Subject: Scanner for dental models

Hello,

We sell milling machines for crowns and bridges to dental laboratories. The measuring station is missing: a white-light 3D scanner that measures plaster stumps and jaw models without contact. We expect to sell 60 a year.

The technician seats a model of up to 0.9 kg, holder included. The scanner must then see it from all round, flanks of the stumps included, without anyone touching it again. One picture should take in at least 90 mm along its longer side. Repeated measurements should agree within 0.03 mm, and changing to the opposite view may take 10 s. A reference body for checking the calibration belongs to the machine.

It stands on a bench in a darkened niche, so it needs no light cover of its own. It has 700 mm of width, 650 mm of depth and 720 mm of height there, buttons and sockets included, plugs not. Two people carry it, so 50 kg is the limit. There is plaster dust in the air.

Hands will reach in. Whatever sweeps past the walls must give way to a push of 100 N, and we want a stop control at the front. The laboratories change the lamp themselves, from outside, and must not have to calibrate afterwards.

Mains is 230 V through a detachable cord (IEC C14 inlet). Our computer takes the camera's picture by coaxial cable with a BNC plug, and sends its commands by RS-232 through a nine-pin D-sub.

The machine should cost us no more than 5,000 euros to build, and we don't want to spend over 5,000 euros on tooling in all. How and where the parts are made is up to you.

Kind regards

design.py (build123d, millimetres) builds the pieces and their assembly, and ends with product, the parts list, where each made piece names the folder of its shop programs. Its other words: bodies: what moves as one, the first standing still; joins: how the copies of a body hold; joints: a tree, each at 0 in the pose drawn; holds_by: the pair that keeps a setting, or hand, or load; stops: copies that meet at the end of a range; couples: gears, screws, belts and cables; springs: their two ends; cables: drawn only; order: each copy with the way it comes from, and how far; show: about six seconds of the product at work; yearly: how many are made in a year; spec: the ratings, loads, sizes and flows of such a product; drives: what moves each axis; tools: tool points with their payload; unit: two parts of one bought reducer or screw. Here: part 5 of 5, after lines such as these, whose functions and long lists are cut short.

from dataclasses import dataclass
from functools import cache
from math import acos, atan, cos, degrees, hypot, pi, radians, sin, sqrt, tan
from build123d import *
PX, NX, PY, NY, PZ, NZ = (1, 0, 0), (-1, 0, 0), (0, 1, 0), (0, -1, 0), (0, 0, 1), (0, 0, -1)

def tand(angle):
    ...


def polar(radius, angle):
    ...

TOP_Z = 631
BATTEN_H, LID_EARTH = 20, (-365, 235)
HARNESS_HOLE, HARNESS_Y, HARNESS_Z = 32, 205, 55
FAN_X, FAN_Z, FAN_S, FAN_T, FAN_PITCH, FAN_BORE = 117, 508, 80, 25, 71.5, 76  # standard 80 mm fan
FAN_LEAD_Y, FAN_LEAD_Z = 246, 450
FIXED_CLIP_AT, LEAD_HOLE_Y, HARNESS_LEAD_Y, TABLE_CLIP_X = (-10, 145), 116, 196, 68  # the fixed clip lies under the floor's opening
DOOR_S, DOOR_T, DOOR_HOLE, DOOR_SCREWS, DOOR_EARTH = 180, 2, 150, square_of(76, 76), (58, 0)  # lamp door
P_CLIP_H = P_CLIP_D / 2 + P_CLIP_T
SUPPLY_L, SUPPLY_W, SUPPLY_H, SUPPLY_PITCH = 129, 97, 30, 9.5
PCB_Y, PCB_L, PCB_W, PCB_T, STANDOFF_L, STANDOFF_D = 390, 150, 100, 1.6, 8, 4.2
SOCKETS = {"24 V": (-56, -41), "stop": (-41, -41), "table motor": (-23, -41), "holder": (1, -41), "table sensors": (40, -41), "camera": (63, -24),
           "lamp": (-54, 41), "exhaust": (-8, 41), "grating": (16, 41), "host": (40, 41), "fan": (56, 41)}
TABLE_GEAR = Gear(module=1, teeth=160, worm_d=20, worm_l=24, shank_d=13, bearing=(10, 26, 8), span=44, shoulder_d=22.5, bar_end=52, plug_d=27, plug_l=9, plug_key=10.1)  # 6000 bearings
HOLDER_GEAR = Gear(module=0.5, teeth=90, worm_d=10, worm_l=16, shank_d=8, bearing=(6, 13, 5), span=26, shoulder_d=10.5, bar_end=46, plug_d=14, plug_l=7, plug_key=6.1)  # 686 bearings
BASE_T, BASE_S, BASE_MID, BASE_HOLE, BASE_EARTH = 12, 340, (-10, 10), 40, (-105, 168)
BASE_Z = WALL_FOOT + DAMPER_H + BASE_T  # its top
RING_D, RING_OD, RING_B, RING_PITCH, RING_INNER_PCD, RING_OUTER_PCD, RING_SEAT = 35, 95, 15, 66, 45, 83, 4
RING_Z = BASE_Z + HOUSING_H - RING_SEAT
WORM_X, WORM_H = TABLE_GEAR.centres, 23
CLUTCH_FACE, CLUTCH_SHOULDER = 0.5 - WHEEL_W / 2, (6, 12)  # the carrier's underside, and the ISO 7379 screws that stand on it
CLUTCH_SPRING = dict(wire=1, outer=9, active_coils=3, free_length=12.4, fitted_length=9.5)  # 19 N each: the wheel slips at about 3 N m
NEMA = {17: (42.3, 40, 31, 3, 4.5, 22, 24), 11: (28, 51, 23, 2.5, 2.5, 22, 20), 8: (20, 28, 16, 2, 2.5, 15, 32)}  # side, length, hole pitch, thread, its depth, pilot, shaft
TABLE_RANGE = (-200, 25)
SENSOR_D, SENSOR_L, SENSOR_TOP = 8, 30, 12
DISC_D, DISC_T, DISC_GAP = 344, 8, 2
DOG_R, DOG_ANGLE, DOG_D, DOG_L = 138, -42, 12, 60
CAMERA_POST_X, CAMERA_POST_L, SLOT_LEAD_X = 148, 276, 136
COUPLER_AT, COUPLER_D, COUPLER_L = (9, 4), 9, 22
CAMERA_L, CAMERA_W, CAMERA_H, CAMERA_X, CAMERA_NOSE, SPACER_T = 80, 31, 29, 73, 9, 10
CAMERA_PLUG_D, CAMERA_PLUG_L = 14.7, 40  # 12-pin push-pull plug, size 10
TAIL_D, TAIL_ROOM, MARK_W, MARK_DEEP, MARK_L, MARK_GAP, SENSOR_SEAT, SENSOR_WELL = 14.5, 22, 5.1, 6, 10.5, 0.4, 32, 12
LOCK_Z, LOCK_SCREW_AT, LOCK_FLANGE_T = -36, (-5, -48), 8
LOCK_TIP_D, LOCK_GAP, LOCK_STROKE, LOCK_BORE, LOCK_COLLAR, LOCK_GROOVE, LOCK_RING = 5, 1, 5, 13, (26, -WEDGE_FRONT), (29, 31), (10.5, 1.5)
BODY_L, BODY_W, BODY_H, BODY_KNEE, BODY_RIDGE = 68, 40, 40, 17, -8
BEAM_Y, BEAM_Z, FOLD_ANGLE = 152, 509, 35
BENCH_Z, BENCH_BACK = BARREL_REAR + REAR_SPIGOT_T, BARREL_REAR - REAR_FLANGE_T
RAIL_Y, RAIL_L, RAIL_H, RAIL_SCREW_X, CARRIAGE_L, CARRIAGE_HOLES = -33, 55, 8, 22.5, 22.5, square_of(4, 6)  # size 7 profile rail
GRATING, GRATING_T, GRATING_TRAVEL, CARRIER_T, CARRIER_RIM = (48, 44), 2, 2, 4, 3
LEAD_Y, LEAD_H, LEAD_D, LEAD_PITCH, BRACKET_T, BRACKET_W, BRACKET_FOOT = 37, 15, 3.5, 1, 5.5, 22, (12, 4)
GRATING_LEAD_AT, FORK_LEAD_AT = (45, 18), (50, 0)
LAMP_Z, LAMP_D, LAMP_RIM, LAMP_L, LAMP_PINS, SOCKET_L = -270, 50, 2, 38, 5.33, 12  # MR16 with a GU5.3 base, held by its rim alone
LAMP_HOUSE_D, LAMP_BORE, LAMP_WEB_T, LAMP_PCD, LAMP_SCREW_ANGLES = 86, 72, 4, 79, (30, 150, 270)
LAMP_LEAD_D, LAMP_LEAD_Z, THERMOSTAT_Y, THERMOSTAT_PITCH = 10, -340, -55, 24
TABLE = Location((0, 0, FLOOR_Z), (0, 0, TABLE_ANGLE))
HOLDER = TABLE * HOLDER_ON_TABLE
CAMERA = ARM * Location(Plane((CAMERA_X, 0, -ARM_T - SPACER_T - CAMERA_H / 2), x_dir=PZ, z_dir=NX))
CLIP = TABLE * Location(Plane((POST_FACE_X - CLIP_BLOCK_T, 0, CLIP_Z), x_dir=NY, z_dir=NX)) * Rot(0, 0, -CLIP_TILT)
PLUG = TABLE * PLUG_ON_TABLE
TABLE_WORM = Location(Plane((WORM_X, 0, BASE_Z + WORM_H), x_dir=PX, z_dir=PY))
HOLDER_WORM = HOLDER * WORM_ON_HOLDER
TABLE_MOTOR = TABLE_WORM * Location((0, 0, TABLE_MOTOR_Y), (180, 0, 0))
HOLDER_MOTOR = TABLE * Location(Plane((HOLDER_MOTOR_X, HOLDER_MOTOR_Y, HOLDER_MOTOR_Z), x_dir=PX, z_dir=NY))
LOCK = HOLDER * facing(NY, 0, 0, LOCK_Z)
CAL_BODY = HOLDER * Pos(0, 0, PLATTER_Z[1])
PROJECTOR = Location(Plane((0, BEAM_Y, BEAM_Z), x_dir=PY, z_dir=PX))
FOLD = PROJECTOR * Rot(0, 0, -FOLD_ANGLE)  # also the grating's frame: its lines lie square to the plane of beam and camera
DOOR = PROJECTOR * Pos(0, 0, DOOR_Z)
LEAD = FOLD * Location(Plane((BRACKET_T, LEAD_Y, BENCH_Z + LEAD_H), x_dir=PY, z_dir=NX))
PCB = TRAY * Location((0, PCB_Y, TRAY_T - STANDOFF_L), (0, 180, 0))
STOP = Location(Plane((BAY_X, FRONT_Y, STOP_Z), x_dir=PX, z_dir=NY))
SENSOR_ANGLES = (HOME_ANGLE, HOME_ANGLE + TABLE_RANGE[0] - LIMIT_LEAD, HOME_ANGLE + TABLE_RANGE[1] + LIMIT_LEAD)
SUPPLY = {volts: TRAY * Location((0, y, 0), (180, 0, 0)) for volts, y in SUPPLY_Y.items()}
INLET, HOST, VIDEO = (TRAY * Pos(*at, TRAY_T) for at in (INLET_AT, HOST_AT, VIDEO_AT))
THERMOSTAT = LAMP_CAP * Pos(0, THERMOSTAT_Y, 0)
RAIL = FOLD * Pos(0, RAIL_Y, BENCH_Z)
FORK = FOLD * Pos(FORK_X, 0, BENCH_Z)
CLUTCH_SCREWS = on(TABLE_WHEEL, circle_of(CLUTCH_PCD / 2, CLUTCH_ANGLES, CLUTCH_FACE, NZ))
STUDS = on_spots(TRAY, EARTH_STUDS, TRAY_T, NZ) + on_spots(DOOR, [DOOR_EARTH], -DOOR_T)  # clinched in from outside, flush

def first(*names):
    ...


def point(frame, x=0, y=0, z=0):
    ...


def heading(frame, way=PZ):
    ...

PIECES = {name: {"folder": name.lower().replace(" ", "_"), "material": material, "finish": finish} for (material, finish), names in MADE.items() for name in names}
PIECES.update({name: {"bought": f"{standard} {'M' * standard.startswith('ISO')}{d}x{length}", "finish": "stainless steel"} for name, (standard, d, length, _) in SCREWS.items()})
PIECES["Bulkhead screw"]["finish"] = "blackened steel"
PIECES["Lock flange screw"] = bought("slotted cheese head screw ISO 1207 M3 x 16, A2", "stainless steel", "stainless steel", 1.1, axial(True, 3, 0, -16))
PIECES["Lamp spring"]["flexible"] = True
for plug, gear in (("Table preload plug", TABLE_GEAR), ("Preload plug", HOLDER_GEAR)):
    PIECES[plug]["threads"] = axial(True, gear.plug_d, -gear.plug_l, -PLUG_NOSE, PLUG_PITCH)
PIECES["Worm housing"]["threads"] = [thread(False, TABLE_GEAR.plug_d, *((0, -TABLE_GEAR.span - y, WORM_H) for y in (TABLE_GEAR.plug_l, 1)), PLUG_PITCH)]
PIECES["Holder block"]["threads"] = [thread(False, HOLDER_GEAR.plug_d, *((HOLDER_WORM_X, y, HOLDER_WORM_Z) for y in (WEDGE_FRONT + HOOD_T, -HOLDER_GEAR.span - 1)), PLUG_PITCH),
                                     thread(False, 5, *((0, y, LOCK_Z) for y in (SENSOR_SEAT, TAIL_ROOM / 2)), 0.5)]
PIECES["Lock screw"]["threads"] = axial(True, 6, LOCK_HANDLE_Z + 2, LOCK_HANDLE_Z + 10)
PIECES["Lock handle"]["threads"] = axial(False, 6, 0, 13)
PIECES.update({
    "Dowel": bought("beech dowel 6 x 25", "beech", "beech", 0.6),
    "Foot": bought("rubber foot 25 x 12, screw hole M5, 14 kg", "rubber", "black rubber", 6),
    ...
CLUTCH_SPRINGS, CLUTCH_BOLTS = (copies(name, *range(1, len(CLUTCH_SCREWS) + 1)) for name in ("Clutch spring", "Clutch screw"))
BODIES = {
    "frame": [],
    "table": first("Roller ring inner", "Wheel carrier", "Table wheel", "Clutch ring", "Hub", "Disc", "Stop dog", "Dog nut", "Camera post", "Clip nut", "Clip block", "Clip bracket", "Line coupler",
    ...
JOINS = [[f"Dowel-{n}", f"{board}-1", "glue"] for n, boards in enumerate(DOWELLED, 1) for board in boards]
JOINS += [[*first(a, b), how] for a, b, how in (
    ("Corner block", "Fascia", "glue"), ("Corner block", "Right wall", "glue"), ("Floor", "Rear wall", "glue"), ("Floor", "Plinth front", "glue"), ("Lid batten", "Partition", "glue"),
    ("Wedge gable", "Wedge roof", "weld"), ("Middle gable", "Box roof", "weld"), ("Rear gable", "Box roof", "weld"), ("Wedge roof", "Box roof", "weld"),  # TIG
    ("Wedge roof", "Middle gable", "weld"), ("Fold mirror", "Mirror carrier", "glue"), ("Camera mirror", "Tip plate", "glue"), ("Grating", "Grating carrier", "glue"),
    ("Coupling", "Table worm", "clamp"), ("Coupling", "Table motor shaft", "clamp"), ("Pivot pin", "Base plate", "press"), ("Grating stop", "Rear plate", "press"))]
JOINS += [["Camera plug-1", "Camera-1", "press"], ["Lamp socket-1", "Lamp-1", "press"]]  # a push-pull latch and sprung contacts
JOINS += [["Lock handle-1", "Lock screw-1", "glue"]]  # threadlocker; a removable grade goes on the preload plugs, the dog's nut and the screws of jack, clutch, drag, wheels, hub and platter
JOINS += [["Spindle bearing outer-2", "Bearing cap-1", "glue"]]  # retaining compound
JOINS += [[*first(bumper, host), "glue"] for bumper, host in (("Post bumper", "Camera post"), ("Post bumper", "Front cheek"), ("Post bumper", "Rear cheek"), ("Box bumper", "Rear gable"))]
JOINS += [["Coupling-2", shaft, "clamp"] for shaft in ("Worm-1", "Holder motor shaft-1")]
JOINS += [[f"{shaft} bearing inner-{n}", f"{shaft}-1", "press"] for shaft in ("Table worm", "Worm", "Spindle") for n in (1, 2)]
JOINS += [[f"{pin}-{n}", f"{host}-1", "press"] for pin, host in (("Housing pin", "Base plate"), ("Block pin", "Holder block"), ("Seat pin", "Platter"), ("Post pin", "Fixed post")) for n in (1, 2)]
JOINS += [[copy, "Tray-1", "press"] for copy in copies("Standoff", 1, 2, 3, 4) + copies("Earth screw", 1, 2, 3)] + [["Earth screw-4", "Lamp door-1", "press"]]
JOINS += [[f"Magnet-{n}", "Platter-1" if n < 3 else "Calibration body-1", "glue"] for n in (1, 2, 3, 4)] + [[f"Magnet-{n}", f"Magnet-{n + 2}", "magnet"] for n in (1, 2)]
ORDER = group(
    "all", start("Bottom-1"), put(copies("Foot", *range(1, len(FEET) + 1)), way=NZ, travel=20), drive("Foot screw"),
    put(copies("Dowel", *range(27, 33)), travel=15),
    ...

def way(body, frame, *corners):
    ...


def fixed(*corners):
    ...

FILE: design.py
def cable(d, colour, *ways, radius=None):
    """Straight runs between the corners of its ways, with a bend of four diameters' radius at each."""
    bodies, corners = zip(*(corner for part in ways for corner in part))
    runs = [b - a for a, b in zip(corners, corners[1:])]
    wanted = [0, *((radius or 4 * d) * tand(a.get_angle(b) / 2) for a, b in zip(runs, runs[1:])), 0]
    room = [min(1, run.length / max(a + b, 0.01)) for run, a, b in zip(runs, wanted, wanted[1:])]
    through = []
    for i, corner in enumerate(corners):
        back = wanted[i] * min(room[max(i - 1, 0):i + 1])
        for sign, run in [(-1, runs[i - 1])] * (i > 0) + [(1, run) for run in runs[i:i + 1]]:
            at = corner + run.normalized() * sign * back
            if not through or (at - Vector(through[-1][1])).length > 0.5:
                through.append([bodies[i], [round(v, 2) for v in at], [round(v, 4) for v in run.normalized()]])
    return {"d": d, "finish": f"{colour} plastic", "through": through}


def socket(name, y, pin=0):
    """Into a socket of the board, from y in front of it."""
    x, face, z = point(PCB, SOCKETS[name][0] + pin, SOCKETS[name][1], PCB_T)
    return fixed((x, y, z), (x, face - 1, z))


def riser(name, y, pin=0):
    """Through the partition at y, and up to the board."""
    return fixed((point(PCB, SOCKETS[name][0] + pin, 0)[0], y, HARNESS_Z)) + socket(name, y, pin)


def hanging(x, y, z, drop=170):
    """A loop that hangs in the compartment, toward the front from y. It lets the tray or the lamp unit be set down outside."""
    return fixed((x, y - 110, z), (x, y - 110, z - drop), (x, y - 40, z - drop))


def terminal(volts, name, y, dx=0):
    """Into a terminal of a supply, from y in front of it."""
    x, face, z = point(SUPPLY[volts], SUPPLY_L / 2 - 9, ("L", "N", "PE", "-", "-2", "+", "+2").index(name) * SUPPLY_PITCH - 3 * SUPPLY_PITCH, 18)
    return fixed((x + dx, y, z), (x + dx, face, z))


def inlet_tab(x, y):
    at = point(INLET, x, -14, -32)
    return fixed(at, (at[0], y, at[2]))


def table_sensor(n):
    x, y = polar(DOG_R, SENSOR_ANGLES[n])
    return fixed((x, y, BASE_Z + SENSOR_TOP - SENSOR_L), (x, y, 46))


def through_hub(x, y):
    """From the clip under the disc along the hub's slot, down the axis, in a loose turn that takes up the table's range, and up through the base plate to the clip on it."""
    high, low, across, back = DISC_GAP - P_CLIP_H, 46 + y, FIXED_CLIP_AT[0] - y, HARNESS_LEAD_Y - y
    return (way("table", TABLE, (x, 0, -14), (108, y, -14), (TABLE_CLIP_X + 16, y, high), (0, y, high), (0, y, -45))
            + fixed((0, y, BASE_Z - BASE_T + 6), (0, y, low), (-55, y - 25, low), (-30, y - 75, low), (75 - y, y - 60, low), (75 - y, 50 - y, low), (across, 60 - y, low),
                    (across, LEAD_HOLE_Y - 6, low), (across, LEAD_HOLE_Y - 6, BASE_Z + P_CLIP_H), (across, back, BASE_Z + P_CLIP_H), (-70 - y, back, HARNESS_Z)))


def grating_lead(aside):
    (x, y), z = GRATING_LEAD_AT, BENCH_Z + LEAD_H + aside
    return way("frame", FOLD, (BRACKET_T + NEMA[8][1] + 3, LEAD_Y, z), (x, LEAD_Y, z), (x, y - aside, z), (x, y - aside, BENCH_BACK - 10 + aside)) + fixed((-232 + aside, 215, 300 - aside))


def lamp_tab(x):
    return way("frame", THERMOSTAT, (x, 0, 20), (x, 0, 45))


def lamp_lead(y):
    """From the socket, out through the side of the lamp house."""
    return way("frame", PROJECTOR, (0, y, LAMP_Z - LAMP_L - SOCKET_L), (0, y, LAMP_LEAD_Z), (-LAMP_HOUSE_D / 2 - 15, y, LAMP_LEAD_Z))


def stud(n, length):
    return way("frame", STUDS[n], (0, 0, 6.5), (0, 0, length))


VIDEO_PIN = point(VIDEO, z=-16)

# Mains, 230 V 0.6 A:   inlet with switch and 2 A slow fuse -> both supplies (brown, blue)
# Earth (green):        inlet's middle tab -> first stud of the tray, alone; second stud -> both supplies; third stud -> lid, lamp door and base plate
# 24 V 4.5 A:           motor supply -> board "24 V" (red, black), fused at 4 A; the drivers take it through the stop button (board "stop", 2 x 0.75 mm2)
# 24 V branches:        self-resetting fuses of 0.2 A for the sensors and 0.3 A for the fans; the drivers limit the motors' leads
# 12 V 8.5 A:           lamp supply -> relay and 2.5 ohm NTC on the board ("lamp") -> thermostat -> lamp socket -> lamp supply, 4.2 A (1.5 mm2)
#                       The cold filament takes 4.4 A through the NTC, under 8 A while both warm; a second relay bridges it after 2 s, so it is cold for the next start
# 12 V 0.5 A, 5 V 0.5 A: converters on the board, for the camera, and for the controller, the drivers' logic and the line driver
# Table motor, 1 A:     driver A2 <- "table motor", 4 x 0.34 mm2 through the partition
# Holder motor, 0.7 A:  driver A3 <- "holder", 7 x 0.25 mm2 through the hub, up the post's slot to the coupler, then the cream lead and the D-sub plug
# Holder sensor:        input A3 of the controller, in the same lead. Home lies half a turn after its mark. If no mark comes within a turn, the lock is in, and the controller stops and says so
# Grating motor, 0.5 A: driver A4 <- "grating", 4 x 0.14 mm2 through the rear plate; its fork sensor: input A4, 3 x 0.14 mm2 in the same plug
# Table sensors:        inputs A0 to A2 <- "table sensors" (home and both limits), 3 x 0.14 mm2 each. The controller seeks home before every scan, since a light push turns the table
# Camera, 12 V 0.2 A:   its lead runs down the post's core and through the hub; the coax in it ends on the BNC socket, and the supply pair goes on to "camera"
# Fans, 24 V 0.1 A:     "fan" and "exhaust", always on; host: RS-232 from "host" to the D-sub socket. The worms lock themselves, so there are no brakes.
# Steps:                quarter steps, so 8.9 kHz for A1, 5 kHz for A2 and 4 kHz for the grating at full speed. No two sockets of the board take the same plug, except the fans'.
CABLES = [
    cable(5, "#e4dcc4", way("table", PLUG, (0, 0, 43), (0, 0, 80)), way("table", TABLE, (54, 102, 176), (20, 90, 222), (11, 58, 216), (54, 40, 186), (98, 31, 152)),
          way("table", CLIP, (COUPLER_AT[0], -20, COUPLER_D / 2), (COUPLER_AT[0], COUPLER_AT[1] - COUPLER_L / 2, COUPLER_D / 2)), radius=60),
    cable(4.5, "black", way("table", CLIP, (COUPLER_AT[0], COUPLER_AT[1] + COUPLER_L / 2, COUPLER_D / 2), (COUPLER_AT[0], 28, COUPLER_D / 2)),
          way("table", TABLE, (118, -2, 96), (SLOT_LEAD_X, 0, 86)), through_hub(SLOT_LEAD_X, -2), riser("holder", HARNESS_LEAD_Y + 2), radius=15),
    cable(4, "black", way("table", CAMERA, (0, 0, -CAMERA_L - CAMERA_PLUG_L), (0, 0, -CAMERA_L - CAMERA_PLUG_L - 6.8)), way("table", TABLE, (171.5, 0, 268.5), (CAMERA_POST_X, 0, 255)),
          through_hub(CAMERA_POST_X, 2.2), fixed((-225, HARNESS_LEAD_Y - 2.2, HARNESS_Z), (-225, HARNESS_LEAD_Y - 2.2, 420), (VIDEO_PIN[0], 225, VIDEO_PIN[2] - 30), (VIDEO_PIN[0], 225, VIDEO_PIN[2]), VIDEO_PIN), radius=12.5),
    cable(2.4, "black", fixed(VIDEO_PIN, (VIDEO_PIN[0], 244, VIDEO_PIN[2]), (point(PCB, *SOCKETS["camera"])[0], 244, 460)), socket("camera", 244)),
    cable(4, "grey", way("table", HOLDER_MOTOR, (NEMA[11][0] / 2 + 3, 0, 5 - NEMA[11][1]), (36, 0, 5 - NEMA[11][1])), way("table", TABLE, (18, 124, 20)), way("table", PLUG, (3, 0, -26), (3, 0, -9))),
    cable(2.4, "grey", way("table", HOLDER, (0, TAIL_D / 2 + MARK_GAP + SENSOR_L, LOCK_Z), (0, 96, LOCK_Z)), way("table", TABLE, (-62, 100, 52), (-12, 100, 52), (6, 100, 24)), way("table", PLUG, (-3, 0, -26), (-3, 0, -9))),
    cable(4, "grey", way("frame", TABLE_MOTOR, (0, 0, -NEMA[17][1] - 3)), fixed((WORM_X, 203, BASE_Z + WORM_H), (WORM_X, 203, HARNESS_Z)), riser("table motor", 203)),
    cable(3, "grey", table_sensor(0), fixed((160, -50, 46), (160, 216, HARNESS_Z)), riser("table sensors", 216, -7.5)),
    cable(3, "grey", table_sensor(2), fixed((152, 20, 46), (152, 212, HARNESS_Z)), riser("table sensors", 212)),
    cable(3, "grey", table_sensor(1), fixed((-85, 180, 42), (-110, 208, 46), (-170, 208, HARNESS_Z)), riser("table sensors", 208, 7.5)),
    *[cable(1.2, colour, grating_lead(1.3 * k), fixed((-275 + 2.5 * k, 215, 300 - 1.3 * k)), socket("grating", 215, 5 + 2.5 * k)) for colour, k in (("black", -1.5), ("orange", -0.5), ("red", 0.5), ("yellow", 1.5))],
    cable(2.4, "grey", way("frame", FORK, (4, 0, 10)), way("frame", FOLD, (*FORK_LEAD_AT, BENCH_Z + 10), (*FORK_LEAD_AT, BENCH_BACK - 14)), fixed((-236, 208, 294), (-286, 208, 294)), socket("grating", 208, -6)),
    cable(4, "#26272b", fixed((FAN_X - FAN_S / 2, 250, 519), (36, 250, 481), (-20, FAN_LEAD_Y, FAN_LEAD_Z), (-228, FAN_LEAD_Y, FAN_LEAD_Z), (-228, 228, 420), (-228, 228, 330), (-240, 180, 330), (-240, 180, 420)),
          socket("fan", 222)),
    *[cable(1.6, colour, way("frame", DOOR, (dx, -FAN_S / 2, 20), (dx, -55, 20)), hanging(-372, BEAM_Y + dx, 430 + dx), fixed((-304 - dx, 185, 400)), socket("exhaust", 200, -dx)) for colour, dx in (("red", -1), ("black", 1))],
    cable(5, "grey", way("frame", STOP, (0, 0, -47), (0, 0, -85)), fixed((-337, -146, 200), (-337, 0, 200)), socket("stop", 0)),
    cable(3, "grey", way("frame", HOST, (0, 0, -9), (0, 0, -39)), socket("host", 234)),
    cable(2.4, "brown", inlet_tab(7, 205), terminal(12, "L", 205, -2)),
    cable(2.4, "blue", inlet_tab(-7, 213), terminal(12, "N", 213, -2)),
    cable(2.4, "green", inlet_tab(0, 211), stud(0, 62)[::-1]),
    cable(2.4, "green", stud(1, 52), terminal(12, "PE", 221, -2)),
    cable(2.4, "green", stud(1, 64), terminal(24, "PE", 209, 2)),
    cable(2.4, "green", stud(2, 78), fixed((-376, 195, 100), (-376, 240, 400), (-374, 225, 575), (*LID_EARTH, 595), (*LID_EARTH, TOP_Z - 4.5))),  # slack, to lay the lid aside
    cable(2.4, "green", stud(2, 90), hanging(-366, 180, 420, 240)[::-1], fixed((-366, BEAM_Y + DOOR_EARTH[0], 420)), stud(3, 32)[::-1]),
    cable(2.4, "green", stud(2, 68), fixed((-240, HARNESS_Y, HARNESS_Z + 10), (-170, HARNESS_Y, HARNESS_Z + 10), (BASE_EARTH[0], HARNESS_Y, BASE_Z + 2), (*BASE_EARTH, BASE_Z + 2))),
    *[cable(2.4, colour, terminal(12, name, y, 2)[::-1], terminal(24, name, y, 2)) for name, colour, y in (("L", "brown", 237), ("N", "blue", 233))],
    cable(2.4, "red", terminal(24, "+", 217, -2)[::-1], socket("24 V", 217, -2)),
    cable(2.4, "black", terminal(24, "-", 224, -2)[::-1], socket("24 V", 224, 2)),
    cable(2.8, "red", terminal(12, "+", 190)[::-1], socket("lamp", 190, -2)),
    cable(2.8, "red", lamp_tab(6), hanging(-320, BEAM_Y + 6, 420), fixed((-348, 190, 380)), socket("lamp", 205, 2)),
    cable(2.8, "white", lamp_lead(-LAMP_PINS / 2), way("frame", THERMOSTAT, (-LAMP_HOUSE_D / 2 - 15, 0, 45)), lamp_tab(-6)[::-1]),
    cable(2.8, "white", lamp_lead(LAMP_PINS / 2), fixed((-355, 40, 500), (-355, 40, 120), (-355, 150, 120)), terminal(12, "-", 200)),
]

product = {
    "name": "Dental model 3D scanner",
    "yearly": 60,
    "pieces": PIECES,
    "bodies": BODIES,
    "joins": JOINS,
    "joints": [
        {"name": "A1 table", "type": "hinge", "on": "frame", "moves": "table", "at": [0, 0, RING_Z + RING_B / 2], "axis": [0, 0, 1], "range": list(TABLE_RANGE)},
        {"name": "A1 worm", "type": "hinge", "on": "frame", "moves": "table worm", "at": point(TABLE_WORM), "axis": heading(TABLE_WORM)},
        {"name": "A2 holder", "type": "hinge", "on": "table", "moves": "holder", "at": point(HOLDER), "axis": heading(HOLDER)},  # endless: nothing is wired to the platter
        {"name": "A2 worm", "type": "hinge", "on": "table", "moves": "holder worm", "at": point(HOLDER_WORM), "axis": heading(HOLDER_WORM)},
        {"name": "spindle lock", "type": "slide", "on": "table", "moves": "lock", "at": point(LOCK, z=30), "axis": heading(LOCK, NZ), "range": [0, LOCK_STROKE], "holds_by": first("Lock O-ring", "Holder block")},
        {"name": "grating shift", "type": "slide", "on": "frame", "moves": "grating slide", "at": point(RAIL, z=RAIL_H), "axis": heading(LEAD), "range": [-GRATING_TRAVEL, GRATING_TRAVEL]},
        {"name": "grating screw", "type": "hinge", "on": "frame", "moves": "lead screw", "at": point(LEAD), "axis": heading(LEAD)},
    ],
    "stops": [{"joint": "spindle lock", "at": 0, "between": first("Lock screw", "Lock flange")}, {"joint": "spindle lock", "at": LOCK_STROKE, "between": first("Lock screw", "Holder block")},
              *[{"joint": "grating shift", "at": s * GRATING_TRAVEL, "between": first("Grating carrier", "Grating stop")} for s in (-1, 1)]],  # for overrun only: the fork sensor gives the zero
    "couples": [
        {"follows": "A1 worm", "drive": "A1 table", "ratio": -TABLE_GEAR.teeth, "between": first("Table worm", "Table wheel")},
        {"follows": "A2 worm", "drive": "A2 holder", "ratio": -HOLDER_GEAR.teeth, "between": first("Worm", "Holder wheel")},
        {"follows": "grating screw", "drive": "grating shift", "ratio": -360 / LEAD_PITCH, "between": first("Lead screw", "Lead nut"), "unit": True},
    ],
    "drives": [  # the worms give a quarter of torque x ratio, and the motors 0.6 of their holding torque at full speed. A1's driver is set to 1 A, or 0.25 N m, and its clutch passes 3 N m. Each view is approached from the same side
        {"joint": "A1 table", "by": first("Table motor", "Table motor shaft"), "rated": 3, "peak": 3, "speed": 25},
        {"joint": "A2 holder", "by": first("Holder motor", "Holder motor shaft"), "rated": 1, "peak": 1.8, "speed": 25},
        {"joint": "grating shift", "by": first("Grating motor", "Lead screw"), "rated": 10, "peak": 20, "speed": 5},
    ],
    "springs": [{"copy": copy, "from": ["table", point(place, z=CLUTCH_SHOULDER[1] - CLUTCH_SPRING["fitted_length"])], "to": ["table", point(place, z=CLUTCH_SHOULDER[1])]}
                for copy, place in zip(CLUTCH_SPRINGS, CLUTCH_SCREWS)],
    "tools": [{"on": "Platter-1", "at": point(CAL_BODY, z=BODY_H / 2), "payload_kg": 0.9}],
    "cables": CABLES,
    "order": ORDER,
    "show": [
        {"light": True, "seconds": 0.3},
        {"move": {"grating shift": GRATING_TRAVEL}, "seconds": 0.3},
        {"move": {"A1 table": -90, "grating shift": -GRATING_TRAVEL}, "seconds": 1.3},
        {"move": {"A1 table": -180, "grating shift": GRATING_TRAVEL}, "seconds": 1.3},
        {"move": {"A2 holder": 180, "grating shift": -GRATING_TRAVEL}, "seconds": 1.3},
        {"move": {"A1 table": 0, "A2 holder": 360, "grating shift": 0}, "seconds": 2},
    ],
    "spec": {"grams": 42000, "volts": 230, "watts": 90},
}
